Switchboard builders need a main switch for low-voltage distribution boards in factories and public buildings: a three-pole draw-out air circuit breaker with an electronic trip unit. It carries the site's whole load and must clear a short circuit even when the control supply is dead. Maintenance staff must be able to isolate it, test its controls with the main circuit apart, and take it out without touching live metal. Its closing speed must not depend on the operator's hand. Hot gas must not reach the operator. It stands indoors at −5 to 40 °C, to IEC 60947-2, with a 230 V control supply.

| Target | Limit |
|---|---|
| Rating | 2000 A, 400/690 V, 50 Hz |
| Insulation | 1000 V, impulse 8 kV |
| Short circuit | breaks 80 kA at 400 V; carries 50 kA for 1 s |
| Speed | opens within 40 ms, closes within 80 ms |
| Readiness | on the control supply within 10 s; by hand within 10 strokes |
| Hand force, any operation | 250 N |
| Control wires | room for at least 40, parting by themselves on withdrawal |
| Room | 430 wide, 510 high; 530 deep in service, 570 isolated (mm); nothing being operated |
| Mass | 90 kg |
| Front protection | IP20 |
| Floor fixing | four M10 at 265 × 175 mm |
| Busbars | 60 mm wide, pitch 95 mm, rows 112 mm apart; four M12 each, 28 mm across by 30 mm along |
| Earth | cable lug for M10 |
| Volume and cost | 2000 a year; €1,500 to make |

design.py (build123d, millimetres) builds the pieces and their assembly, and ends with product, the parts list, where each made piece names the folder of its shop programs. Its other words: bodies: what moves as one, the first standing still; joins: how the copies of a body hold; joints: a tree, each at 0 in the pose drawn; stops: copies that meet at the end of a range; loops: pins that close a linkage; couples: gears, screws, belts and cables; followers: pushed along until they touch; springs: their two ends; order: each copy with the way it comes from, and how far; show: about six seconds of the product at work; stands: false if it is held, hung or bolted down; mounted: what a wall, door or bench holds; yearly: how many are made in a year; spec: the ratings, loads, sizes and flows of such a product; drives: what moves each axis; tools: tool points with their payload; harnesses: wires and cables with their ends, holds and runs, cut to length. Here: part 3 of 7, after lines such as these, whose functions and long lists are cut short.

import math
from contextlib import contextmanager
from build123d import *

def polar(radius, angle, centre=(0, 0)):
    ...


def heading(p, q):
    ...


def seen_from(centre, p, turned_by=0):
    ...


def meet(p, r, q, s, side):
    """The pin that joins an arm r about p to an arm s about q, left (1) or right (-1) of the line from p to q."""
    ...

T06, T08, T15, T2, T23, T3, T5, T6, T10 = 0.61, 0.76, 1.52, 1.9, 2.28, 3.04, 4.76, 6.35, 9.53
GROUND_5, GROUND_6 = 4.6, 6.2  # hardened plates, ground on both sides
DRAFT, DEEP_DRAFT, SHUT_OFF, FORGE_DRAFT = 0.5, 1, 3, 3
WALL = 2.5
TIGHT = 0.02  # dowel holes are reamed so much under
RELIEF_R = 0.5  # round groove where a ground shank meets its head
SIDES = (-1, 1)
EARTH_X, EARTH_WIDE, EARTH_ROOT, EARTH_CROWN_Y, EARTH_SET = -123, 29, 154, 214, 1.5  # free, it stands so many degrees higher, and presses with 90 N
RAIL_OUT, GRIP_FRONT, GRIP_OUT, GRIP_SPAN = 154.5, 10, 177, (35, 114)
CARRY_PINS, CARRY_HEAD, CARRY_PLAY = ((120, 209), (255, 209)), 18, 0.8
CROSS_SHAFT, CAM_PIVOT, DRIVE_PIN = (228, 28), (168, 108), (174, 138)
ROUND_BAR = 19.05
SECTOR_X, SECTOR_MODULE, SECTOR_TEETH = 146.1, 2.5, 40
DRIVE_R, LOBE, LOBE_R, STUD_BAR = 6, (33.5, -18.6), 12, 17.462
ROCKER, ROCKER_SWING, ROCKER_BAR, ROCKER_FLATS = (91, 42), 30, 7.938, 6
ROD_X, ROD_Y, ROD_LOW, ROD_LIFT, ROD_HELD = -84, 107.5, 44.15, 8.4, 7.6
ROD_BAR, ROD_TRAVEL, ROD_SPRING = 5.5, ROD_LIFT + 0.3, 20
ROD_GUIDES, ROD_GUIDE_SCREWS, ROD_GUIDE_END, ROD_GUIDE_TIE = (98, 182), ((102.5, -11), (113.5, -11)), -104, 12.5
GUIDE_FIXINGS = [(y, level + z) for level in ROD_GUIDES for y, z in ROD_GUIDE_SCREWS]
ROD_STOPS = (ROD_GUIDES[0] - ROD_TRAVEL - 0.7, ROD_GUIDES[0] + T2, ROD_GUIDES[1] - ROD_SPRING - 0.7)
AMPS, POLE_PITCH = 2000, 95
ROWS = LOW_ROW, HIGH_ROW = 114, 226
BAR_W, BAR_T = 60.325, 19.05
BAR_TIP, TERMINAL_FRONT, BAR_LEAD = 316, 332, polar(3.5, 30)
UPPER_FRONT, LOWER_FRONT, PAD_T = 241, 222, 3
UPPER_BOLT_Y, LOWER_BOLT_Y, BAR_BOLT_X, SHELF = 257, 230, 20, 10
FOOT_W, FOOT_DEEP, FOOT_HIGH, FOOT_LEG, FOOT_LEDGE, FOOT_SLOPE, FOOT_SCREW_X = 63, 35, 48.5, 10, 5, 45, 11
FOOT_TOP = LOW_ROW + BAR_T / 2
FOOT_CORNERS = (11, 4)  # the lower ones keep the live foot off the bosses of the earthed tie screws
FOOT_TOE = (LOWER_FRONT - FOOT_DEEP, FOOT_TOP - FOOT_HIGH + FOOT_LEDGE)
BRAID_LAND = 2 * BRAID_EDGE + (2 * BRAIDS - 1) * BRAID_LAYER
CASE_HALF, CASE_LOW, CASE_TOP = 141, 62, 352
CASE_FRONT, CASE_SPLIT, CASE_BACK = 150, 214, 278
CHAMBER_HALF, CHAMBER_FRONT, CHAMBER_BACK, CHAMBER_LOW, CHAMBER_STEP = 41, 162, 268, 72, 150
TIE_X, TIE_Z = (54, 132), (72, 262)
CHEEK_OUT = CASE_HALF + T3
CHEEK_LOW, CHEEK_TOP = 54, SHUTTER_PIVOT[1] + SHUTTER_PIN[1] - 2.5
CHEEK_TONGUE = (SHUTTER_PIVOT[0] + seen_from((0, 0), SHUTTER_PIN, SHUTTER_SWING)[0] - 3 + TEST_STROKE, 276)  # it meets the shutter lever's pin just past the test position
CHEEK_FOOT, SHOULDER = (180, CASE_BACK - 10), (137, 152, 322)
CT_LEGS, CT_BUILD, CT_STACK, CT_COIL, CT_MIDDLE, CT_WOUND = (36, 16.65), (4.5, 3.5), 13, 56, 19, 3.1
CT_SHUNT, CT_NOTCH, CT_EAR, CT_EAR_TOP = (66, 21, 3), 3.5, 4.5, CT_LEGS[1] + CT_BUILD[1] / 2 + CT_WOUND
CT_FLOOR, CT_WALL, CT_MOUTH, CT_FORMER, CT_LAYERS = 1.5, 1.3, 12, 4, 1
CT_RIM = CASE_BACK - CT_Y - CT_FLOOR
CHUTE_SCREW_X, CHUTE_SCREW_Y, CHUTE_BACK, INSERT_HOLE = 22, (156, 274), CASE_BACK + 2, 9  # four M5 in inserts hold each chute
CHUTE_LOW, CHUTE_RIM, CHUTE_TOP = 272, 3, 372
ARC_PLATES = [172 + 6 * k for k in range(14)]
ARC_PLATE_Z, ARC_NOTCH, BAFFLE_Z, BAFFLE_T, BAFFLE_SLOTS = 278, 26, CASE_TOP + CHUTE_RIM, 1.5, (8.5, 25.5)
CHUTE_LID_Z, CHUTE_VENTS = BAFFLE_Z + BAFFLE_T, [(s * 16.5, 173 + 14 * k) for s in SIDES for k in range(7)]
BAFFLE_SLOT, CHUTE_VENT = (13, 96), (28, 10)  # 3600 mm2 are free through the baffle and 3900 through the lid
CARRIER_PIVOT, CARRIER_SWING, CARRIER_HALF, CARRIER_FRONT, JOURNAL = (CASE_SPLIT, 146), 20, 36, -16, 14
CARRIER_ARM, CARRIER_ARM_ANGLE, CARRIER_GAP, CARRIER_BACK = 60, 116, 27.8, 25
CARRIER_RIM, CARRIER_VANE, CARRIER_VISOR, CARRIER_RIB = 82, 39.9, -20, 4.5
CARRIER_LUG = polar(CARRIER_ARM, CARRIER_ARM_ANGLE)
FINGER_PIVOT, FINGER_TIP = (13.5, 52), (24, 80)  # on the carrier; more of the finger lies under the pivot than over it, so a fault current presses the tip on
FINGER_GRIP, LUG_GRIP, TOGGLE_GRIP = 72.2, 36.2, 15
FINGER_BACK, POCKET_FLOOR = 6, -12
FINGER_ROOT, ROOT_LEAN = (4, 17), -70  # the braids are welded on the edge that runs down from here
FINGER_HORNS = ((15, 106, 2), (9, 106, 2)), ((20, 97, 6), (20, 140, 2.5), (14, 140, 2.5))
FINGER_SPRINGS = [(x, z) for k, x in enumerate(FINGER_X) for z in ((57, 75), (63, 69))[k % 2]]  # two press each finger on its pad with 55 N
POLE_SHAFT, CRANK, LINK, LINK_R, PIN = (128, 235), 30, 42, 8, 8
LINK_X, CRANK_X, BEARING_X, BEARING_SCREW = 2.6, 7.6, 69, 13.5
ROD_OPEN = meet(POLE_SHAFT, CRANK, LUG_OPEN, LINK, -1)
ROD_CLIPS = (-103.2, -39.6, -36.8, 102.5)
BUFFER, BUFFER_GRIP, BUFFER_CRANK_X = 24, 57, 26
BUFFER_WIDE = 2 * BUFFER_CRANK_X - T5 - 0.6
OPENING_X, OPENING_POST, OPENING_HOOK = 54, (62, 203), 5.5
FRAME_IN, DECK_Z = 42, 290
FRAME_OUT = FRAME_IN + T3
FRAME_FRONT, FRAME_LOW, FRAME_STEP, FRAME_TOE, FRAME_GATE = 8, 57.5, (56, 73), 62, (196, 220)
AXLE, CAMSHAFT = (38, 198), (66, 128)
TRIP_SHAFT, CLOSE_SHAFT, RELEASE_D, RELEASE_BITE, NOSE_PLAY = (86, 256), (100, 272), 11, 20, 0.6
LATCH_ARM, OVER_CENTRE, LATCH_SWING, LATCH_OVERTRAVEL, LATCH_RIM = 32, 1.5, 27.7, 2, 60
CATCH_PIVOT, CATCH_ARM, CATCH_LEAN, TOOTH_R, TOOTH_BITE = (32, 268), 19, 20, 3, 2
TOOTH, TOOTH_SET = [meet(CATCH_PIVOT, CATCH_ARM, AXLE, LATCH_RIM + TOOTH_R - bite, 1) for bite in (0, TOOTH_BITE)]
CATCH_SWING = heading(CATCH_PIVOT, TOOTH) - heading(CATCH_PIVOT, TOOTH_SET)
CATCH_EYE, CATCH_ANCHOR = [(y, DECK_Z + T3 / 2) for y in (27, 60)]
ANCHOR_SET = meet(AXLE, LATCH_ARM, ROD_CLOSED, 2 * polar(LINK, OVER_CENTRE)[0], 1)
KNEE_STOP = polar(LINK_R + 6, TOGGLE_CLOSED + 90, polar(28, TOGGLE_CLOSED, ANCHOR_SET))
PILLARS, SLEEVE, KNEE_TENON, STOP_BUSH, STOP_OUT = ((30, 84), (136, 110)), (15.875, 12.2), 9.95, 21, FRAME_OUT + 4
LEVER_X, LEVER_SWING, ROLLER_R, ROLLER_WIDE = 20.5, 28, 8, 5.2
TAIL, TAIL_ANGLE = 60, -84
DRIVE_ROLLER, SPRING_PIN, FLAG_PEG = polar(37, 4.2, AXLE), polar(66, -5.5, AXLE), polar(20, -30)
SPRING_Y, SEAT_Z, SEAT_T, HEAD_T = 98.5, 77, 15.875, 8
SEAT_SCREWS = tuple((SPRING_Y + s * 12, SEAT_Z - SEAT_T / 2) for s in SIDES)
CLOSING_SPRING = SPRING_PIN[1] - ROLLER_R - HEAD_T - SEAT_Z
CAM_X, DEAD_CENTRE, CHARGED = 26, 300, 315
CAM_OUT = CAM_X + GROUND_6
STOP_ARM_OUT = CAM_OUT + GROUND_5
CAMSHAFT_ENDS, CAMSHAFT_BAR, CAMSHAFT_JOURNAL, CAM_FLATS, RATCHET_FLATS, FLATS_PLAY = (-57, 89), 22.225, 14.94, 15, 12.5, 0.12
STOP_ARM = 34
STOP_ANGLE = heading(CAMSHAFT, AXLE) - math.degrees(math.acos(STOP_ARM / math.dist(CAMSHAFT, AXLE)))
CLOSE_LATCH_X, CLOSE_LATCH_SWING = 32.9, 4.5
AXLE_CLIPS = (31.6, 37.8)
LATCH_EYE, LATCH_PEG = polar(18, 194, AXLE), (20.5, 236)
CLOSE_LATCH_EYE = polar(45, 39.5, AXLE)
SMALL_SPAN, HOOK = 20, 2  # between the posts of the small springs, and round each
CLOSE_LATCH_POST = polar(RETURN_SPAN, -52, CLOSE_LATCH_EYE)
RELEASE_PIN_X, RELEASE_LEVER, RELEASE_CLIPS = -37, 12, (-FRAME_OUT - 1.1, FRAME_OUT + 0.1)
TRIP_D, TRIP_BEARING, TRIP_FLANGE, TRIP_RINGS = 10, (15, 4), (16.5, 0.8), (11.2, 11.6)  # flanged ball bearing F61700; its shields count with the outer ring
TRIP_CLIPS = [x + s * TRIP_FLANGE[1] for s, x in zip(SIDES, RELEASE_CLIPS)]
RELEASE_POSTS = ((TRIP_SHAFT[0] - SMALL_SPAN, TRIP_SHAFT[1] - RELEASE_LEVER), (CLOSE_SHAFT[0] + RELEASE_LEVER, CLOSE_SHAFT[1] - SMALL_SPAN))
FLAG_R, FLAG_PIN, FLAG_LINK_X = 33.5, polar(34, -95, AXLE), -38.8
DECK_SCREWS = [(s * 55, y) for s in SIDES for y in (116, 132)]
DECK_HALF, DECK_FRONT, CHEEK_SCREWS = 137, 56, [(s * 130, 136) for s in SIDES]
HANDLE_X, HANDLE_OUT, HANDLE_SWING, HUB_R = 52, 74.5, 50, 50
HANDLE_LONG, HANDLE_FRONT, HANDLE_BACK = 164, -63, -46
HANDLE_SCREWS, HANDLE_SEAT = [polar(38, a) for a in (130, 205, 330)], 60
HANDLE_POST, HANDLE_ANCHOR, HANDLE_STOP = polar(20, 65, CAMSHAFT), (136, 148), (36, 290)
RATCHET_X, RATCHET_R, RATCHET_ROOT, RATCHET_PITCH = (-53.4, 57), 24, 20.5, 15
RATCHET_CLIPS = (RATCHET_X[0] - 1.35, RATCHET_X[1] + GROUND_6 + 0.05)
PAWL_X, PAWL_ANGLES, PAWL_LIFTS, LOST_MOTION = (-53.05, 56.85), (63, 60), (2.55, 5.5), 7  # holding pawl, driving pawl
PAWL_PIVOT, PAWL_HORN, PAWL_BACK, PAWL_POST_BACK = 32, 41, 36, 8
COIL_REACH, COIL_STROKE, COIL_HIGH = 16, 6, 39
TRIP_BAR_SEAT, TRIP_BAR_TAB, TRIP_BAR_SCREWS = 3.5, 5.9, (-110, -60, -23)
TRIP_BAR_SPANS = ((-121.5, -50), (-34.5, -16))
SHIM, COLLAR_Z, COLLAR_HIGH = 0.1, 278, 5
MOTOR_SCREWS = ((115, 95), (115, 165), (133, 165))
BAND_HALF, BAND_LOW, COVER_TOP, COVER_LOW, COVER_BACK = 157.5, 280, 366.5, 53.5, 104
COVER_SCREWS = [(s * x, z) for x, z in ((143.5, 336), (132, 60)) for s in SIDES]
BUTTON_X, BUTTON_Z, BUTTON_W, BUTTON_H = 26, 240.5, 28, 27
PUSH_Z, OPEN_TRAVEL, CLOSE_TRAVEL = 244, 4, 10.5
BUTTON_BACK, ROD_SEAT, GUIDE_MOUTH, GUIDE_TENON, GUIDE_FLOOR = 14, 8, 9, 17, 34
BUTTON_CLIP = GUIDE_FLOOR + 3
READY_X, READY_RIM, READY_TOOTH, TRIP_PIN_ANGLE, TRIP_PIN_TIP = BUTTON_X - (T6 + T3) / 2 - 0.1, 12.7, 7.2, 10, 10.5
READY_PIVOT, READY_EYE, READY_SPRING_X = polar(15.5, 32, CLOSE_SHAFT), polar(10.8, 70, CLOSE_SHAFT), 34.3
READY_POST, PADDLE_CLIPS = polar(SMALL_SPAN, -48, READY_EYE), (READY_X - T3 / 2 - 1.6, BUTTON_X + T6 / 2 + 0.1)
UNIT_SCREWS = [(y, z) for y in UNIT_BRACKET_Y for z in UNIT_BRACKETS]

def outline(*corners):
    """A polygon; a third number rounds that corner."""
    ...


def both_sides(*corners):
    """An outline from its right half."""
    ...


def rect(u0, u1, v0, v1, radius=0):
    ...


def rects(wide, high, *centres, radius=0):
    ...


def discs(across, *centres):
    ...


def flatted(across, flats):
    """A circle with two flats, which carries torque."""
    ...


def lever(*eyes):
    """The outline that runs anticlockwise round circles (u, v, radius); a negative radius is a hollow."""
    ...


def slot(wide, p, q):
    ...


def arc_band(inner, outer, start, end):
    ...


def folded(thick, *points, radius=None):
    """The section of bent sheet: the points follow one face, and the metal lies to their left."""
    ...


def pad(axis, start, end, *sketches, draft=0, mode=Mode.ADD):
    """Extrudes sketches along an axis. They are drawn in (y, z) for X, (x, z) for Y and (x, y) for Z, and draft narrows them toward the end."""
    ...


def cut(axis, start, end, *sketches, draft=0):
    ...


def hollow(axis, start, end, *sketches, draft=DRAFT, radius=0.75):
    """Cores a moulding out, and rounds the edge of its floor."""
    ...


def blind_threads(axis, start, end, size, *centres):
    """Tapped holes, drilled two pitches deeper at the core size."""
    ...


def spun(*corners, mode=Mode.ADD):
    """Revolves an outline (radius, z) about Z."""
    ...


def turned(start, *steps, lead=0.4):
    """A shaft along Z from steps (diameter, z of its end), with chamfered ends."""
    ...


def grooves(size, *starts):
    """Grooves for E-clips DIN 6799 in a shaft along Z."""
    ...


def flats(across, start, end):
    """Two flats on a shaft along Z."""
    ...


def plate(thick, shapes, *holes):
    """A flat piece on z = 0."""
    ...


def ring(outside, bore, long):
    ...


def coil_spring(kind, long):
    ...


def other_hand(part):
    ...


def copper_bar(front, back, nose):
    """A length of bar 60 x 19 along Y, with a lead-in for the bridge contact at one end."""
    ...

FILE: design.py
def make_right_cheek():
    toe, ledge = TIE_X[1] - 9, CHEEK_SCREWS[1][1]
    with BuildPart() as cheek:
        edge = outline((COVER_BACK + 8, CHEEK_LOW), (CASE_BACK - 6, CHEEK_LOW, 3), (CASE_BACK - 6, CHEEK_TONGUE[1]), (*CHEEK_TONGUE, 1.5), (CHEEK_TONGUE[0], CHEEK_TOP, 1.5), (COVER_BACK + 0.5, CHEEK_TOP, 3), (COVER_BACK + 0.5, 74), (COVER_BACK + 8, 74))
        pad("X", CASE_HALF, CHEEK_OUT, edge)  # the tongue at the back lifts the shutter
        cut("X", CASE_HALF, CHEEK_OUT, *[rect(CASE_FRONT - 9, CASE_FRONT + 22, z - 12, z + 12) for z in TIE_Z])
        for z in TIE_Z:
            pad("Z", z - 9, z + 9, folded(T3, (CHEEK_OUT, CASE_FRONT - 10), (CHEEK_OUT, CASE_FRONT), (toe, CASE_FRONT)), folded(T3, (CHEEK_OUT, CASE_BACK - 7), (CHEEK_OUT, CASE_BACK + T3), (toe, CASE_BACK + T3)))
        pad("Z", CHEEK_LOW, 70, folded(T3, (toe, COVER_BACK), (CHEEK_OUT, COVER_BACK), (CHEEK_OUT, COVER_BACK + 9)))
        cut("X", CASE_HALF, CHEEK_OUT, rect(ledge - 12, ledge + 12, DECK_Z - 8, CHEEK_TOP + 2, 1.5))
        pad("Y", ledge - 8, ledge + 8, folded(T3, (CHEEK_OUT, DECK_Z - 9), (CHEEK_OUT, DECK_Z), (toe, DECK_Z)))  # carries the deck
        cut("Z", DECK_Z - T3, DECK_Z, discs(4, CHEEK_SCREWS[1]))
        cut("X", CASE_HALF, CHEEK_OUT, rect(CHEEK_FOOT[0] - 4, CASE_BACK, CHEEK_LOW, CHEEK_LOW + 7))
        pad("Y", *CHEEK_FOOT, folded(T3, (-EARTH_X - EARTH_WIDE / 2 - 1, CHEEK_LOW), (CHEEK_OUT, CHEEK_LOW), (CHEEK_OUT, CHEEK_LOW + 8)))  # the foot that it stands on, and is earthed by
        cut("Y", CASE_FRONT - T3, CASE_BACK + T3, discs(6.6, *[(TIE_X[1], z) for z in TIE_Z]))
        cut("Y", COVER_BACK, COVER_BACK + T3, discs(5, COVER_SCREWS[3]))
        cut("X", CASE_HALF, CHEEK_OUT, discs(10, DRIVE_PIN, *CARRY_PINS), discs(8, *MOTOR_SCREWS))  # the motor centres itself on the camshaft before its screws are tightened
    return cheek.part


def make_left_cheek():
    return other_hand(make_right_cheek())


def welded_pin(face, *steps):
    """Its tenon is welded into the plate whose outer face lies at that x; steps are (diameter, x of its end)."""
    with BuildPart() as pin:
        turned(-T3, (9.9, 0), *[(across, end - face) for across, end in steps])
    return pin.part


def make_carrying_pin():  # the rail lies between its shoulder and its head, and can't spread
    return welded_pin(CHEEK_OUT, (CARRY_HEAD, RAIL_OUT - T3 - CARRY_PLAY), (12, RAIL_OUT + CARRY_PLAY), (CARRY_HEAD, RAIL_OUT + 3))


def make_drive_pin():
    return welded_pin(CHEEK_OUT, (2 * DRIVE_R, SECTOR_X + T5))


def make_upper_bar():
    with BuildPart() as bar:
        copper_bar(UPPER_FRONT, BAR_TIP, 1)
        cut("Z", -10, 10, discs(6.6, *[(s * BAR_BOLT_X, UPPER_BOLT_Y) for s in SIDES]))
    return bar.part


def make_lower_bar():
    with BuildPart() as bar:
        copper_bar(LOWER_FRONT, BAR_TIP, 1)
        cut("Z", -10, 10, discs(6.6, *[(s * BAR_BOLT_X, LOWER_BOLT_Y) for s in SIDES]))
        blind_threads("Y", LOWER_FRONT, LOWER_FRONT + 16, 6, *[(s * FOOT_SCREW_X, 0) for s in SIDES])
    return bar.part


def make_contact_pad():
    return plate(PAD_T, [rects(57, 16, radius=1)])


def make_arc_runner():  # leads the arc's root up into the chute
    with BuildPart() as runner:
        pad("X", -11, 11, folded(T3, (258, 62), (UPPER_FRONT - 2, 0), (264, 0)))
        pad("Z", 0, T3, rect(-29, 29, UPPER_BOLT_Y - 7.5, UPPER_BOLT_Y + 9, 2))
        cut("Z", 0, T3, discs(6.6, *[(s * BAR_BOLT_X, UPPER_BOLT_Y) for s in SIDES]))
    return runner.part


def carrier_body():
    lug, front, top = CARRIER_LUG, CARRIER_FRONT, CARRIER_RIM + 2
    side = lever((0, 0, 11), (*FINGER_PIVOT, 9), (0, CARRIER_RIM, 4), (front + 1.5, top, 1.5), (front + 3, 12, 3))
    with BuildPart() as lugs:
        pad("Y", front + 1, lug[0] - 10, *[rect(*span, 30, 75) for span in ((-18, -CRANK_X), (-2.4, 2.4), (CRANK_X, 18))], draft=DRAFT)
        pad("X", -20, 20, lever((*lug, 9), (-12, 40, 3), (-12, 66, 3)), mode=Mode.INTERSECT)
    with BuildPart() as carrier:
        for end in (front, CARRIER_BACK):
            pad("Y", 0, end, rect(-CARRIER_HALF, CARRIER_HALF, -15, top), draft=DRAFT)
        pad("Y", 0, front, rect(-CARRIER_VANE, CARRIER_VANE, 14, top), draft=DRAFT)  # it fills the chamber's width
        cut("Y", CARRIER_BACK, front, rect(-CARRIER_GAP, CARRIER_GAP, -16, top + 1), draft=DRAFT)
        pad("Y", -4, CARRIER_BACK, rects(CARRIER_RIB, 26, (0, FINGER_PIVOT[1])), draft=DRAFT)  # props the middle of the finger pin
        pad("X", -40, 40, side, mode=Mode.INTERSECT)
        pad("Y", front, -4, rect(-CARRIER_GAP - 1, CARRIER_GAP + 1, 14, top), draft=DRAFT)
        pad("Y", front, CARRIER_VISOR, rect(0.3 - CARRIER_VANE, CARRIER_VANE - 0.3, CARRIER_RIM - 8, top), draft=DRAFT)
        pad("X", -40, 40, discs(2 * CARRIER_RIM), mode=Mode.INTERSECT)
        add(lugs.part)
        for s in SIDES:
            pad("X", s * 35, s * 40.3, discs(20))
            revolve(outline((s * 40.3, 0), (s * 45.5, 0), (s * 45, JOURNAL / 2), (s * 40.3, JOURNAL / 2)).face(), Axis.X)
        cut("Y", -4, POCKET_FLOOR, discs(5.4, *FINGER_SPRINGS), draft=1)
    return carrier.part


def make_carrier():  # drawn upright about its pivot, as it stands when closed
    body = carrier_body()
    with BuildPart() as carrier:
        add(body)
        cut("X", -CARRIER_HALF, CARRIER_HALF, discs(PIN, CARRIER_LUG, FINGER_PIVOT))
    return carrier.part


def finger(horn):
    """About the carrier's pivot; the heel rests on the carrier when open."""
    tail = polar(BRAID_LAND, ROOT_LEAN, FINGER_ROOT)
    edge = outline((*FINGER_ROOT, 0.5), (*tail, 0.5), (17, tail[1], 2), (21, 20, 20), (21, 70, 3), (FINGER_TIP[0], 73), (FINGER_TIP[0], 88, 2), *horn, (FINGER_BACK, 84, 5), (FINGER_BACK, 23, 2), (-4, 20, 1), (-4, 15, 1))
    return plate(T5, [edge], discs(PIN + 0.2, FINGER_PIVOT))


def make_contact_finger():
    return finger(FINGER_HORNS[0])


def make_horn_finger():  # the two in the middle lead the arc's moving root up into the plates' notch
    return finger(FINGER_HORNS[1])


def make_contact_tip():  # it rolls on its crown: the lower part carries the current, and the upper makes and breaks it
    with BuildPart() as tip:
        with BuildSketch():
            with BuildLine():
                Polyline((2.5, -6), (0, -6), (0, 6), (2.5, 6))
                ThreePointArc((2.5, 6), (PAD_T, 0), (2.5, -6))
            make_face()
        extrude(amount=T5)
    return tip.part


def make_finger_spring():
    return coil_spring("finger", FINGER_BACK - POCKET_FLOOR)


def on_carrier(point):
    """Where a point of a carrier lies when the breaker is open."""
    return polar(math.hypot(*point), heading((0, 0), point) + CARRIER_SWING, CARRIER_PIVOT)


def foot_forging():
    (toe, ledge), leg = FOOT_TOE, LOWER_FRONT - FOOT_LEG
    knee = ledge + (leg - toe) * math.tan(math.radians(FOOT_SLOPE))
    with BuildPart() as forging:
        pad("Y", LOWER_FRONT, toe, both_sides((FOOT_W / 2, FOOT_TOP - FOOT_HIGH, FOOT_CORNERS[0]), (FOOT_W / 2, FOOT_TOP, FOOT_CORNERS[1])), draft=FORGE_DRAFT)
        cut("X", -FOOT_W, FOOT_W, outline(FOOT_TOE, (leg, knee, 3), (leg, FOOT_TOP), (toe, FOOT_TOP)))
        fillet(forging.edges().filter_by(Axis.X).group_by(Axis.Y)[0].sort_by(Axis.Z)[-1], 2)
        front = forging.faces().filter_by(lambda face: face.normal_at().Y < -0.5).edges()
        fillet([edge for edge in front if front.count(edge) == 1], 1.5)
    return forging.part


def make_braid_foot():  # the braids are welded on its slope, and its leg is screwed on the lower bar's end
    with BuildPart() as foot:
        add(foot_forging())
        cut("Y", LOWER_FRONT - FOOT_LEG, LOWER_FRONT, discs(6.6, *[(s * FOOT_SCREW_X, LOW_ROW) for s in SIDES]))
    return foot.part


def link_pin(grip):
    """A headed pin with a groove for its clip; z = 0 is the middle of what it holds."""
    shank = PIN - 0.05
    with BuildPart() as pin:
        turned(-grip / 2 - 1.5, (11, -grip / 2), (shank, grip / 2 + 2.5))
        grooves(6, grip / 2)
        revolve(Plane.XZ * discs(2 * RELIEF_R, (shank / 2, RELIEF_R - grip / 2)).face(), Axis.Z, mode=Mode.SUBTRACT)
    return pin.part


def make_finger_pin():
    return link_pin(FINGER_GRIP)


def make_carrier_pin():
    return link_pin(LUG_GRIP)


def make_buffer_pin():
    return link_pin(BUFFER_GRIP)


def make_toggle_pin():
    return link_pin(TOGGLE_GRIP)


def ct_ring(inset):
    """The ring round a lower bar, smaller all round by inset; its window is 1.5 over the bar 60 x 19."""
    return rects(82 - 2 * inset, 52 - 2 * inset, radius=8 - inset), rects(BAR_W + 1.5 + 2 * inset, BAR_T + 1.5 + 2 * inset, radius=1 + inset)


def make_ct_case():
    (outside, window), (room, _), (_, sleeve) = ct_ring(0), ct_ring(CT_WALL - 0.15), ct_ring(CT_WALL + 0.1)
    with BuildPart() as case:
        pad("Z", CT_RIM, 0, outside, draft=DRAFT)
        hollow("Z", CT_RIM, CT_FLOOR, room, radius=0.4)
        pad("Z", CT_FLOOR, CT_RIM, sleeve, draft=DRAFT)
        cut("Z", 0, CT_RIM, window, draft=DRAFT)
        cut("Z", CT_RIM, CT_FLOOR, rects(CT_MOUTH, 8, (0, -26)), draft=SHUT_OFF)  # the four leads leave here
    return case.part


def make_ct_lid():
    with BuildPart() as lid:
        for inset, end in ((0, CT_FLOOR), (CT_WALL + 0.1, -0.4)):
            outside, window = ct_ring(inset)
            pad("Z", 0, end, outside - window)
    return lid.part


def make_measuring_former():
    outside, window = [rects(2 * CT_LEGS[0] + s * CT_FORMER, 2 * CT_LEGS[1] + s * CT_FORMER, radius=6 + s * CT_FORMER / 2) for s in (1, -1)]
    return plate(CT_FORMER, [outside], window)


def make_measuring_coil():  # one on each long leg; with no iron they stay linear up to the short-circuit current
    return plate(CT_COIL, [rects(CT_FORMER + 2 * CT_LAYERS, CT_FORMER + 2 * CT_LAYERS, radius=CT_LAYERS)], rects(CT_FORMER, CT_FORMER))


def make_ct_core():  # an ear at each end of each winding carries its shunt
    outside, window = [[2 * leg + s * build for leg, build in zip(CT_LEGS, CT_BUILD)] for s in (1, -1)]
    ears = rects(CT_EAR, 2 * CT_EAR_TOP, *[(s * (CT_SHUNT[0] - CT_EAR) / 2, 0) for s in SIDES])
    return plate(CT_STACK, [rects(*outside, radius=2), ears], rects(*window))


def make_ct_winding():  # one on each long leg of the core
    return plate(CT_COIL, [rects(CT_STACK + 2 * CT_WOUND, CT_BUILD[1] + 2 * CT_WOUND, radius=3)], rects(CT_STACK, CT_BUILD[1]))


def lead_notch():
    return rects(10, 2 * CT_NOTCH, (0, CT_SHUNT[1] / 2), radius=2)


def make_ct_shunt():  # takes the flux past a winding once the short legs saturate, which holds that to 300 ampere-turns; the leads lie in its notch
    return plate(CT_SHUNT[2], [rects(*CT_SHUNT[:2], radius=1)], lead_notch())


def make_gap_film():  # sets the gaps between a shunt and its ears
    return plate(SHIM, [rects(*CT_SHUNT[:2], radius=1)], lead_notch())


def chute_flange(start, thick=CHUTE_RIM):
    ear = CHUTE_SCREW_X + 8
    pad("Z", start, start + thick, both_sides((ear, CASE_FRONT + 0.5, 3), (ear, CHAMBER_FRONT - 2, 2), (44, CHAMBER_FRONT - 2, 3), (44, CHAMBER_BACK + 2, 3), (ear, CHAMBER_BACK + 2, 2), (ear, CHUTE_BACK, 3)))
    cut("Z", start, start + thick, discs(5.5, *[(s * CHUTE_SCREW_X, y) for s in SIDES for y in CHUTE_SCREW_Y]))


def make_chute_jacket():
    top = CASE_TOP + CHUTE_RIM
    with BuildPart() as jacket:
        chute_flange(CASE_TOP)
        pad("Z", CASE_TOP, CHUTE_LOW, rect(-40.2, 40.2, CHAMBER_FRONT + 0.3, CHAMBER_BACK - 0.3, 2), draft=DRAFT)
        cut("Z", top, CHUTE_LOW, rect(-34, 34, CHAMBER_FRONT + 3.5, CHAMBER_BACK - 3.5, 2), draft=DRAFT)
        cut("Z", top, ARC_PLATE_Z, rects(74.6, T2 + 1.5, *[(0, y) for y in ARC_PLATES]), draft=DRAFT)  # grooves for the plates
    return jacket.part


def make_arc_plate():
    high = CASE_TOP + CHUTE_RIM - ARC_PLATE_Z - 0.1
    return plate(T2, [outline((-36.5, 0, 1), (-27, 0, 1), (0, ARC_NOTCH, 3), (27, 0, 1), (36.5, 0, 1), (36.5, high, 1), (-36.5, high, 1))])


def make_chute_baffle():  # holds the plates down, and keeps the arc from joining up over them
    with BuildPart() as baffle:
        chute_flange(0, BAFFLE_T)
        cut("Z", 0, BAFFLE_T, rects(*BAFFLE_SLOT, *[(s * x, (CHAMBER_FRONT + CHAMBER_BACK) / 2) for s in SIDES for x in BAFFLE_SLOTS], radius=2))
    return baffle.part


def make_chute_lid():
    low = CHUTE_LID_Z
    with BuildPart() as lid:
        chute_flange(low)
        pad("Z", low + CHUTE_RIM, CHUTE_TOP, rect(-36, 36, CHAMBER_FRONT, CHAMBER_BACK, 3), draft=2)
        cut("Z", low, CHUTE_TOP - 3, rect(-33, 33, CHAMBER_FRONT + 3, CHAMBER_BACK - 3, 2), draft=2)
        cut("Z", CHUTE_TOP - 3, CHUTE_TOP, rects(*CHUTE_VENT, *CHUTE_VENTS, radius=1))
    return lid.part


def make_pole_shaft():
    with BuildPart() as shaft:
        turned(-POLE_PITCH - 7, (ROUND_BAR, -BEARING_X - 6.2), (17.8, -BEARING_X + 6.2), (ROUND_BAR, BEARING_X - 6.2), (17.8, BEARING_X + 6.2), (ROUND_BAR, 128))
    return shaft.part


def make_pole_crank():
    return plate(T5, [lever((0, 0, 15), (CRANK, 0, LINK_R))], discs(ROUND_BAR + 0.1), discs(PIN + 0.1, (CRANK, 0)))


def make_buffer():  # lands on the housing as the poles open
    return ring(BUFFER, PIN, BUFFER_WIDE)


def make_link():  # toggle and pole links are alike
    return plate(T5, [slot(2 * LINK_R, (0, 0), (LINK, 0))], discs(PIN, (0, 0), (LINK, 0)))


def make_crank_rod():
    with BuildPart() as rod:
        turned(-106, (ROCKER_BAR, 106))
        grooves(6, *ROD_CLIPS)
    return rod.part


def make_bearing_half():
    high = CASE_FRONT - POLE_SHAFT[0]
    with BuildPart() as block:
        pad("Z", 0, high, rects(12, 37, radius=2), draft=DRAFT)
        cut("X", -6, 6, discs(18))
        cut("Z", 0, high, discs(5.7, (0, -BEARING_SCREW), (0, BEARING_SCREW)), draft=DRAFT)
    return block.part


def make_opening_spring():
    return coil_spring("opening", math.dist(OPENING_POST, ROD_OPEN) + 2 * OPENING_HOOK)


def make_opening_post():
    with BuildPart() as post:
        turned(FRAME_IN, (8.05, FRAME_OUT), (10, FRAME_OUT + 1.5), (6, OPENING_X + 7.5), (9, OPENING_X + 9))
    return post.part


# ---------------------------------------------------------------- stored-energy mechanism


def pawl_places(angle):
    """A pawl's pivot, its horn and the post that its spring hangs on."""
    return polar(PAWL_PIVOT, angle - PAWL_BACK, CAMSHAFT), polar(PAWL_HORN, angle - PAWL_BACK, CAMSHAFT), polar(PAWL_HORN, angle - PAWL_POST_BACK, CAMSHAFT)


def frame_plate(*holes):
    back, top, stop = CASE_FRONT - 3 * T3, DECK_Z - 3 * T3, ROD_OPEN[0] - 9
    (low, high), (y, z) = FRAME_GATE, POLE_SHAFT
    with BuildPart() as frame:
        foot = (FRAME_FRONT, FRAME_STEP[1], 3), (*FRAME_STEP, 3), (FRAME_STEP[0], FRAME_LOW, 3), (back, FRAME_LOW)
        gate = (back, low, 2), (stop, low, 2), (stop, high, 2), (y - 12, z - 10, 3), (y - 12, z + 12, 3), (back, z + 12, 2)  # for the crank rod and the pole shaft
        edge = outline(*foot, *gate, (back, top), (FRAME_FRONT, top, 3))
        pad("X", FRAME_IN, FRAME_OUT, edge)
        for z in TIE_Z:
            pad("Z", z - 11, z + 11, folded(T3, (FRAME_OUT, back - 1), (FRAME_OUT, CASE_FRONT - T3), (FRAME_TOE, CASE_FRONT - T3)))
        pad("Y", 109, 139, folded(T3, (FRAME_OUT, top - 1), (FRAME_OUT, DECK_Z - T3), (FRAME_TOE, DECK_Z - T3)))
        cut("Y", CASE_FRONT - T3, CASE_FRONT, discs(6.6, *[(TIE_X[0], z) for z in TIE_Z]))
        cut("Z", DECK_Z - T3, DECK_Z, discs(4, *DECK_SCREWS[2:]))
        cut("X", FRAME_IN, FRAME_OUT, discs(8, AXLE, CATCH_PIVOT, OPENING_POST, *PILLARS), discs(STOP_BUSH, KNEE_STOP), discs(5.3, *SEAT_SCREWS), discs(21, CAMSHAFT), discs(TRIP_BEARING[0], TRIP_SHAFT), discs(RELEASE_D + 0.2, CLOSE_SHAFT), rects(14.2, 20.2, (GUIDE_TENON + 7, BUTTON_Z)), *holes)
    return frame.part


def make_right_frame_plate():
    return frame_plate(discs(3 - TIGHT, HANDLE_ANCHOR, CLOSE_LATCH_POST, READY_POST), discs(10, polar(*HANDLE_STOP, CAMSHAFT)))


def make_left_frame_plate():
    pivot, _, post = pawl_places(PAWL_ANGLES[0])
    return other_hand(frame_plate(discs(3 - TIGHT, post, *RELEASE_POSTS), rect(TRIP_SHAFT[0] - 23, TRIP_SHAFT[0] - 10, TRIP_SHAFT[1] - 7, DECK_Z, 2), discs(6, pivot), discs(4, *UNIT_SCREWS, *GUIDE_FIXINGS)))


def pillar(across, *clips, tenon=7.95, screw=5, out=FRAME_OUT):
    with BuildPart() as bar:
        turned(0.2 - out, (tenon, -FRAME_IN), (across, FRAME_IN), (tenon, out - 0.2), lead=0.2)
        grooves(9, *clips)
        for s in SIDES:
            blind_threads("Z", s * out, s * (out + 2 - 3 * screw), screw)
    return bar.part


def make_frame_pillar():
    return pillar(12)

def make_knee_stop():  # takes the blow of the toggle and the spring lever
    return pillar(12, tenon=KNEE_TENON, screw=6, out=STOP_OUT)


def make_stop_bush():  # spreads that blow over the frame plate
    with BuildPart() as bush:
        turned(FRAME_IN, (STOP_BUSH + 0.03, FRAME_OUT), (25.4, STOP_OUT), lead=0.3)
        cut("Z", FRAME_IN, STOP_OUT, discs(10))
        revolve(Plane.XZ * discs(2 * RELIEF_R, ((STOP_BUSH + 0.03) / 2, FRAME_OUT - RELIEF_R)).face(), Axis.Z, mode=Mode.SUBTRACT)
    return bush.part


def make_main_axle():
    return pillar(11.94, *AXLE_CLIPS)


def make_axle_sleeve():
    return ring(*SLEEVE, LEVER_X - LINK_X)


def make_catch_sleeve():
    return ring(*SLEEVE, FRAME_IN - LINK_X)


def make_camshaft_bush():
    with BuildPart() as bush:
        turned(STOP_ARM_OUT + 0.2, (21.03, FRAME_OUT), (27, FRAME_OUT + 2))
        cut("Z", CAM_X, HANDLE_X, discs(15))
    return bush.part


def camshaft_flats():
    """Across, from and to; the right end is the tongue of the motor's coupling."""
    left, right = CAMSHAFT_ENDS
    cam, ratchet = CAM_FLATS - FLATS_PLAY, RATCHET_FLATS - FLATS_PLAY
    return (ratchet, left, RATCHET_X[0] + GROUND_6), (cam, -CAM_OUT, -CAM_X), (cam, CAM_X, STOP_ARM_OUT), (ratchet, RATCHET_X[1], right)


def make_camshaft():
    with BuildPart() as shaft:
        turned(CAMSHAFT_ENDS[0], (CAMSHAFT_JOURNAL, -CAM_OUT), (18, -CAM_X), (CAMSHAFT_BAR, CAM_X), (18, STOP_ARM_OUT), (CAMSHAFT_JOURNAL, CAMSHAFT_ENDS[1]))
        for seat in camshaft_flats():
            flats(*seat)
        grooves(12, *RATCHET_CLIPS)
    return shaft.part


def roller_path(angle):
    """The middle of the lever's roller on the cam, when that has turned so far: a rise that eases off as the spring stiffens, then a fall that drives the cam on."""
    share = 1 - (1 - angle / DEAD_CENTRE) ** 1.3 if angle < DEAD_CENTRE else 1 - ((angle - DEAD_CENTRE) / 85) ** 2
    return seen_from(CAMSHAFT, polar(TAIL, TAIL_ANGLE - LEVER_SWING * share, AXLE), angle)


def cam_holes():
    """The cam is held by these while its face is milled."""
    return [polar(22, heading((0, 0), roller_path(angle))) for angle in (180, 280)]


def make_charging_cam():
    reach, start = ROLLER_R + 0.03, roller_path(0)
    face = [polar(reach, heading(roller_path(a - 0.5), roller_path(a + 0.5)) - 90, roller_path(a)) for a in (*range(0, DEAD_CENTRE, 20), *range(DEAD_CENTRE, CHARGED + 4, 6))]
    root = polar(reach, heading(start, face[-1]) + math.degrees(math.acos(reach / math.dist(start, face[-1]))), start)
    with BuildPart() as cam:
        with BuildSketch():
            with BuildLine():
                Spline(*face)
                Line(face[-1], root)
                RadiusArc(root, face[0], -reach)
            make_face()
        extrude(amount=GROUND_6)
        cut("Z", 0, GROUND_6, flatted(18.1, CAM_FLATS), discs(6.5, *cam_holes()))
    return cam.part


def make_stop_arm():
    return plate(GROUND_5, [lever((0, 0, 14), (*polar(STOP_ARM, STOP_ANGLE - CHARGED), 4))], flatted(18.1, CAM_FLATS))


def make_camshaft_ring():
    return ring(CAMSHAFT_BAR, 15.5, GROUND_5)


def make_spring_lever():
    tail, roller, pin = polar(TAIL, TAIL_ANGLE), seen_from(AXLE, DRIVE_ROLLER), seen_from(AXLE, SPRING_PIN)
    horn = polar(12, heading(AXLE, KNEE_STOP) - 110, seen_from(AXLE, KNEE_STOP))  # lands on the knee stop
    return plate(T5, [lever((0, 0, 12), (*tail, 7.5), (34, -34, -14), (*pin, 10), (*horn, 6))], discs(12), discs(10, roller, pin), discs(7, tail), discs(4, FLAG_PEG))


def make_lever_pin():
    with BuildPart() as pin:
        turned(-LEVER_X - T5, (10.03, -LEVER_X), (11.94, LEVER_X), (10.03, LEVER_X + T5))
    return pin.part


def make_drive_roller():
    return ring(2 * ROLLER_R, 12, 2 * LEVER_X - 0.4)


def make_cam_roller():
    with BuildPart() as roller:
        turned(0, (2 * ROLLER_R, ROLLER_WIDE), lead=0.3)
        cut("Z", 0, ROLLER_WIDE, discs(8.5))
    return roller.part


def make_roller_stud():
    with BuildPart() as stud:
        turned(-T5, (7.02, 0), (8.44, ROLLER_WIDE + 0.2), (11, 6.7), lead=0.3)
    return stud.part


def make_spring_seat():
    with BuildPart() as seat:
        pad("Z", SEAT_Z - SEAT_T, SEAT_Z, rects(2 * FRAME_IN, 44.45, (0, SPRING_Y)))
        cut("Z", SEAT_Z - SEAT_T, SEAT_Z, discs(14, (0, SPRING_Y)))
        for s in SIDES:
            blind_threads("X", s * FRAME_IN, s * (FRAME_IN - 12), 5, *SEAT_SCREWS)
    return seat.part


def make_spring_guide():
    with BuildPart() as guide:
        turned(1 - SEAT_T, (14.04, 0), (25.4, 5), (13.92, 62))
    return guide.part


def make_spring_head():
    with BuildPart() as head:
        turned(-60, (26, 0), (38.1, HEAD_T))
        fillet(head.edges().filter_by(GeomType.CIRCLE).filter_by_position(Axis.Z, 0, 0).sort_by(SortBy.RADIUS)[0], 0.8)
        cut("Z", -60, 0, discs(14))
        cut("Z", 0, HEAD_T, discs(3))  # vent
    return head.part


def make_closing_spring():
    return coil_spring("closing", CLOSING_SPRING)


def latch_nose(pivot, shaft, across=RELEASE_D):
    """Radius and angle of the corner with which a latch bears on its half-round shaft."""
    reach = math.dist(pivot, shaft)
    return reach - NOSE_PLAY, heading(pivot, shaft) - math.degrees(math.asin((across / 2 + 0.03) / reach))


def latch_ramp():
    """Where the set trip latch bears on the catch's tooth, and the way up that ramp; it leans, so the latch throws the catch off."""
    push = heading(TOOTH_SET, CATCH_PIVOT) - CATCH_LEAN
    return seen_from(AXLE, polar(-TOOTH_R, push, TOOTH_SET)), push - 90


def prop_face():
    """Where the stop arm bears on the closing latch, and the way of that face; it leans 20 degrees, so the arm throws the latch off."""
    lean = STOP_ANGLE - 20
    return polar(4.05, lean + 90, seen_from(AXLE, polar(STOP_ARM, STOP_ANGLE, CAMSHAFT))), lean


def make_trip_latch():  # drawn as it stands when set; once tripped, the catch rides on its rim
    anchor, eye = seen_from(AXLE, ANCHOR_SET), seen_from(AXLE, LATCH_EYE, LATCH_SWING)
    heel = seen_from(AXLE, meet(AXLE, LATCH_RIM - 6, KNEE_STOP, 11, 1), -LATCH_OVERTRAVEL)  # lands on the knee stop
    touch, slope = latch_ramp()
    foot = polar(-2, slope, touch)
    sector = outline(polar(10, 130), (0, 0), polar(80, heading((0, 0), heel)), polar(6, slope, touch), foot, (*polar(6.5, 170, foot), 1), (*polar(44, 72), 6))
    return plate(T5, [lever((0, 0, 12), (*anchor, 9), (*heel, 5)), sector & discs(2 * LATCH_RIM), lever((0, 0, 7), (*eye, 3.5))], discs(12), discs(PIN, anchor), discs(3, eye))


def make_trip_catch():  # drawn as it stands when set; it brings about a tenth of the latch's force to the trip shaft
    reach, angle = latch_nose(CATCH_PIVOT, TRIP_SHAFT, TRIP_D)
    tip, tooth, eye = polar(reach, angle), seen_from(CATCH_PIVOT, TOOTH_SET), seen_from(CATCH_PIVOT, CATCH_EYE, CATCH_SWING)
    arm = outline(polar(8, 80), polar(8, -70), tooth, (*polar(7.5, angle - 106, tip), 1), tip, polar(reach - 6, angle), (*polar(reach - 12, angle + 7), 6))  # the sloping end turns the trip shaft aside as the catch falls back
    rim = discs(2 * LATCH_RIM + 3, seen_from(CATCH_PIVOT, AXLE))
    return plate(T5, [discs(19), arm - rim, discs(2 * TOOTH_R, tooth), lever((0, 0, 7), (*eye, 3.5))], discs(12.05), discs(3, eye))


def make_closing_latch():
    reach, angle = latch_nose(AXLE, CLOSE_SHAFT)
    rest = heading(AXLE, KNEE_STOP) + math.degrees(math.asin(6 / math.dist(AXLE, KNEE_STOP)))  # this edge lies on the knee stop
    nose = outline(polar(9, 130), polar(5, rest), (*polar(90, rest), 3), polar(reach, angle - 3), polar(reach, angle), polar(88, angle), (*polar(86, 41.5), 1), (*polar(66, 41.5), 10))
    touch, lean = prop_face()
    prop = outline(polar(7, STOP_ANGLE + 180), polar(-2, lean, touch), (*polar(8, lean, touch), 2), polar(10, STOP_ANGLE))
    eye = seen_from(AXLE, CLOSE_LATCH_EYE)
    return plate(T5, [discs(22), nose, prop, discs(8, eye)], discs(12), discs(3, eye))


def release_shaft(centre, pivot, start, latch_x, across=RELEASE_D, ends=RELEASE_CLIPS):
    """A shaft that is cut to half its section where the latch on that pivot passes."""
    turned(start, (across, ends[1] + 2.9))
    grooves(8, *ends)
    cut("Z", latch_x - 1, latch_x + T5 + 1, Rot(Z=heading(centre, pivot) - RELEASE_BITE) * rect(0, 6, -6, 6))


def make_trip_shaft():
    with BuildPart() as shaft:
        release_shaft(TRIP_SHAFT, CATCH_PIVOT, TRIP_BAR_SPANS[0][0], -T5 / 2, TRIP_D, TRIP_CLIPS)
        for start, end in TRIP_BAR_SPANS:
            cut("Z", start - 0.5, end + 0.5, rect(-5, 5, TRIP_BAR_SEAT, 6))
        cut("Y", -6, 6, discs(3, *[(0, x) for x in TRIP_BAR_SCREWS]), discs(3 - TIGHT, (0, RELEASE_PIN_X)))
        with Locations(Plane((0, 0, READY_X), z_dir=(*polar(1, TRIP_PIN_ANGLE), 0))):
            Hole((3 - TIGHT) / 2)
    return shaft.part


def make_bearing_outer_ring():  # the trip shaft rolls, so that the releases can turn it under the load of a short circuit
    (outside, wide), (flange, thick) = TRIP_BEARING, TRIP_FLANGE
    with BuildPart() as outer:
        turned(thick - wide, (outside, 0), (flange, thick), lead=0.15)
        cut("Z", thick - wide, thick, discs(TRIP_RINGS[1]))
    return outer.part


def make_bearing_inner_ring():
    return ring(TRIP_RINGS[0], TRIP_D, TRIP_BEARING[1])


def make_closing_shaft():
    with BuildPart() as shaft:
        release_shaft(CLOSE_SHAFT, AXLE, -FRAME_OUT - 3, CLOSE_LATCH_X)
        grooves(8, *PADDLE_CLIPS)
        cut("X", -6, 6, discs(3 - TIGHT, (0, RELEASE_PIN_X)))
        cut("Y", -6, 6, discs(3 - TIGHT, (0, 0), (0, READY_X)))  # for its stop pin, and the pin that the ready pawl drives
    return shaft.part


def make_trip_bar():  # three coils press on its blade, the red button on its tab, the interlock rod under its tail
    (start, neck), (root, end) = TRIP_BAR_SPANS
    front, fold = -COIL_REACH - 5, T2 - TRIP_BAR_TAB
    with BuildPart() as bar:
        pad("Z", 0, T2, outline((start, front, 2), (-29.5, front, 2), (-29.5, fold + 0.5), (end, fold + 0.5), (end, 5), (root, 5), (root, -12, 2), (neck, -12, 2), (neck, 5, 1), (ROD_X + 6, 5, 2), (ROD_X + 6, 28, 2), (ROD_X - 6, 28, 2), (ROD_X - 6, 5, 2), (start, 5, 2)))
        pad("X", -28.5, end, folded(T2, (-TRIP_BAR_TAB, -20), (-TRIP_BAR_TAB, 0), (5, 0)))
        cut("Z", 0, T2, discs(3.3, *[(x, 0) for x in TRIP_BAR_SCREWS]))
    return bar.part


def make_closing_paddle():  # loose on the closing shaft; the coil presses on the level arm, the green button on the hanging one
    low, pivot = PUSH_Z - CLOSE_SHAFT[1] - 4, seen_from(CLOSE_SHAFT, READY_PIVOT)
    arms = outline((-COIL_REACH - 5, 3, 1), (-COIL_REACH - 5, -1, 1), (-3, -3), (-3, low, 1), (0.5, low, 1), (3, 3))
    return plate(T6, [discs(17.5), arms, slot(8, (0, 0), pivot)], discs(RELEASE_D + 0.1), discs(3 - TIGHT, pivot))


def make_ready_pawl():
    """It rides on the paddle, and its tooth turns the closing shaft. The buffer of the closed poles or the pin of the turned
    trip shaft lifts it off by its rim; it drops in again only when the paddle is let go, so a held command closes once."""
    pivot, eye = seen_from(CLOSE_SHAFT, READY_PIVOT), seen_from(CLOSE_SHAFT, READY_EYE)
    room = slot(2 * READY_TOOTH + 0.4, *[polar(lift, heading(CLOSE_SHAFT, READY_PIVOT) - 90) for lift in (2.4, 3.5)]), rect(-6, 1.6, -3, READY_TOOTH + 0.7, 0.3)
    return plate(T3, [discs(2 * READY_RIM, polar(0.9, -45)), lever((0, 0, 8), (*pivot, 4.3), (*eye, 3.6))], *room, discs(3.1, pivot), discs(3 - TIGHT, eye))


def make_interlock_rod():  # the cradle's rocker and position cam lift it, and it trips the breaker
    top, r = TRIP_SHAFT[1] + TRIP_BAR_SEAT - 0.2, ROD_BAR / 2
    with BuildPart() as rod:
        spun((0, ROD_LOW), (r, ROD_LOW, r - 0.25), (r, top, r - 0.25), (0, top))
        grooves(4, *ROD_STOPS)
    return rod.part


def make_rod_guide():  # the lip at its end takes a cable tie
    with BuildPart() as guide:
        pad("Y", ROD_Y - 10, ROD_Y + 11, folded(T2, (-FRAME_OUT, -17), (-FRAME_OUT, T2), (ROD_GUIDE_END + T2, T2), (ROD_GUIDE_END + T2, 19)))
        cut("Z", 0, T2, discs(ROD_BAR + 0.25, (ROD_X, ROD_Y)))
        cut("X", -FRAME_OUT - T2, -FRAME_OUT, discs(4.5, *ROD_GUIDE_SCREWS))
        cut("X", ROD_GUIDE_END, ROD_GUIDE_END + T2, rects(3, 6, *[(ROD_Y + s * 4, ROD_GUIDE_TIE) for s in SIDES], radius=1))
    return guide.part


def make_small_spring():
    return coil_spring("small", SMALL_SPAN + 2 * HOOK)


def make_latch_spring():
    return coil_spring("latch", math.dist(LATCH_EYE, LATCH_PEG) + 2 * HOOK)


def make_catch_spring():
    return coil_spring("latch", math.dist(CATCH_EYE, CATCH_ANCHOR) + 2 * HOOK)


def ratchet(*missing):
    corners = []
    for k in range(360 // RATCHET_PITCH):
        angle = PAWL_ANGLES[1] + LOST_MOTION + RATCHET_PITCH * k
        corners += [(*polar(RATCHET_ROOT, angle), 0.5)] + [polar(RATCHET_R, angle), polar(RATCHET_R, angle + 1.5)] * (k not in missing)
    return plate(GROUND_6, [outline(*corners)], flatted(15.05, RATCHET_FLATS))


def make_ratchet():  # the handle's pawl idles in the gap once the spring is charged
    return ratchet(3, 4, 5)


def make_holding_ratchet():
    return ratchet()


def make_pawl():  # about the ratchet's middle, as it lies flat on a tooth; its pivot stands outside the line of force, so the load draws it in
    pivot, horn = polar(PAWL_PIVOT, -PAWL_BACK), polar(PAWL_HORN, -PAWL_BACK)
    beak = outline((*polar(RATCHET_ROOT, -0.1), 0.6), (*polar(30, -0.1), 2), polar(37, -30), polar(27, -30), (*polar(26, -16), 2))
    return plate(T6, [lever((*pivot, 6.5), (*horn, 3.5)), beak], discs(6.2, pivot), discs(3, horn))


def make_pawl_pin():
    with BuildPart() as pin:
        turned(-11.1, (6.03, 0), (9, 1), lead=0.3)
    return pin.part


def handle_shapes(inset):
    """The hub and the arm, about the camshaft."""
    arm = outline((-48 + inset, -6), (-10, 46 - inset), (HANDLE_BACK - inset, 66 - inset, 14), (HANDLE_BACK - inset, HANDLE_LONG - inset, 4 - inset), (HANDLE_FRONT + inset, HANDLE_LONG - inset, 6 - inset), (HANDLE_FRONT + inset, 48, 60))
    return discs(2 * (HUB_R - inset)), arm


def make_handle_grip():
    with BuildPart() as grip:
        pad("Z", HANDLE_X, HANDLE_OUT, *handle_shapes(0), draft=DRAFT)
        hollow("Z", HANDLE_X, HANDLE_OUT - WALL, *handle_shapes(WALL))
        pad("Z", HANDLE_OUT - WALL, HANDLE_X + T5, discs(10.5, *HANDLE_SCREWS), draft=DRAFT)
        cut("Z", HANDLE_OUT, HANDLE_SEAT, discs(6.5, *HANDLE_SCREWS), draft=DRAFT)
        cut("Z", HANDLE_X, HANDLE_OUT, discs(15.4), discs(3.4, *HANDLE_SCREWS))
    return grip.part


def make_handle_plate():
    pivot, _, post = pawl_places(PAWL_ANGLES[1])
    radius, angle = HANDLE_STOP
    with BuildPart() as core:
        pad("Z", 0, T5, *handle_shapes(WALL + 0.3))
        cut("Z", 0, T5, discs(15), discs(6, seen_from(CAMSHAFT, pivot)), discs(3 - TIGHT, seen_from(CAMSHAFT, post), seen_from(CAMSHAFT, HANDLE_POST)), discs(3, *HANDLE_SCREWS))
        with BuildSketch():
            with BuildLine(mode=Mode.PRIVATE):
                path = CenterArc((0, 0), radius, angle - HANDLE_SWING + 0.3, HANDLE_SWING - 0.6)
            SlotArc(path, 12.4)
        extrude(amount=T5, mode=Mode.SUBTRACT)
    return core.part


def make_handle_stop():
    return welded_pin(FRAME_OUT, (12, HANDLE_X + T5 - 0.2))


def make_handle_spring():
    return coil_spring("handle", math.dist(HANDLE_POST, HANDLE_ANCHOR) + 2 * HOOK)


# ---------------------------------------------------------------- buttons and flags


def make_button():
    with BuildPart() as button:
        pad("Y", BUTTON_BACK, 1.5, rects(BUTTON_W, BUTTON_H, radius=1.5), draft=DRAFT)
        cut("X", -15, 15, discs(100, (-47.2, 0)))  # hollow for the finger
        cut("Y", BUTTON_BACK, 5, rects(BUTTON_W - 4, BUTTON_H - 4, radius=1), draft=DRAFT)
        pad("Y", 5, BUTTON_BACK, discs(9, (0, PUSH_Z - BUTTON_Z)), draft=DRAFT)
        cut("Y", BUTTON_BACK, BUTTON_BACK - ROD_SEAT, discs(5.05, (0, PUSH_Z - BUTTON_Z)), draft=DRAFT)
    return button.part


def push_rod(button, clip, tip, nose=2.3):
    """Its knurled end is pressed into the back of a button."""
    start = button - ROD_SEAT
    with BuildPart() as rod:
        spun((0, start), (2.1, start), (2.5, start + 0.4), (2.5, tip, nose), (0, tip))
        grooves(4, clip)
    return rod.part


def make_open_rod():
    return push_rod(BUTTON_BACK, BUTTON_CLIP, TRIP_SHAFT[0] - TRIP_BAR_TAB - T2)


def make_close_rod():
    return push_rod(BUTTON_BACK, BUTTON_CLIP, CLOSE_SHAFT[0] - 3)


def make_button_spring():
    return coil_spring("button", GUIDE_FLOOR - BUTTON_BACK)


def make_button_guide():  # its tenons sit in the frame plates
    with BuildPart() as guide:
        for end in (GUIDE_MOUTH, BUTTON_CLIP):
            pad("Y", GUIDE_TENON, end, *[rect(s * 9.8, s * FRAME_IN, BUTTON_Z - 16, BUTTON_Z + 16, 3) for s in SIDES], draft=DRAFT)
        pad("Y", GUIDE_TENON, GUIDE_TENON - 3, rects(21, 14, (0, LATCH_PEG[1] - 1)), draft=DRAFT)
        pad("Y", GUIDE_TENON, LATCH_PEG[0] + 4, discs(4, (0, LATCH_PEG[1])), draft=DRAFT)
        for s, travel in zip(SIDES, (OPEN_TRAVEL, CLOSE_TRAVEL)):
            pad("Y", GUIDE_TENON, GUIDE_TENON + 14, rects(4.4, 20, (s * FRAME_IN, BUTTON_Z)), draft=DRAFT)
            cut("Y", GUIDE_MOUTH, BUTTON_BACK + travel, rects(BUTTON_W + 0.7, BUTTON_H + 0.7, (s * BUTTON_X, BUTTON_Z), radius=1.5), draft=DRAFT)
            cut("Y", GUIDE_MOUTH, GUIDE_FLOOR, rects(BUTTON_W - 1.5, BUTTON_H - 1.5, (s * BUTTON_X, BUTTON_Z), radius=1.5), draft=DRAFT)
            cut("Y", GUIDE_MOUTH, BUTTON_BACK + travel, rects(5, 2, (s * BUTTON_X, BUTTON_Z - BUTTON_H / 2)), draft=DRAFT)  # the button's gate runs in this groove
            cut("Y", GUIDE_FLOOR, BUTTON_CLIP, discs(5.25, (s * BUTTON_X, PUSH_Z)))
    return guide.part


def make_spring_flag():  # rides on the spring lever
    with BuildPart() as flag:
        pad("Z", LEVER_X, LINK_X, discs(17.6), draft=1)
        pad("Z", LEVER_X, LEVER_X - 0.6 * WALL, arc_band(7, FLAG_R - 1, 166, 221), lever((0, 0, 8), (*FLAG_PEG, 4)), draft=1)
        for end in (11.5, 41):
            pad("Z", LEVER_X, end, arc_band(FLAG_R - WALL, FLAG_R, 165, 222), draft=1)
        pad("Z", LEVER_X, LEVER_X + 3, discs(3.7, FLAG_PEG))
        cut("Z", LINK_X, LEVER_X, discs(12.6), draft=0.7)
    return flag.part


def make_contact_flag():  # a link from the crank rod turns it
    wall, pin = 0.2 - FRAME_IN, seen_from(AXLE, FLAG_PIN)
    with BuildPart() as flag:
        pad("Z", wall, -LEVER_X - T5 - 0.2, discs(17.6), draft=1)
        pad("Z", wall, FLAG_LINK_X - 0.2, arc_band(7, FLAG_R - 1, 138, 194), lever((0, 0, 8), (*pin, 5)), draft=1)
        pad("Z", wall, -11.5, arc_band(FLAG_R - WALL, FLAG_R, 137, 195), draft=1)
        pad("Z", wall, FLAG_LINK_X + 4, discs(5.1, pin), draft=1)
        cut("Z", wall, FLAG_LINK_X + 1, discs(2.2, pin), draft=1)
        cut("Z", -LEVER_X - T5, wall, discs(12.6), draft=0.7)
    return flag.part


def make_flag_link():
    long = math.dist(FLAG_PIN, ROD_OPEN)
    return plate(T2, [lever((0, 0, 5.5), (long, 0, 7))], discs(5.2), discs(PIN + 0.15, (long, 0)))
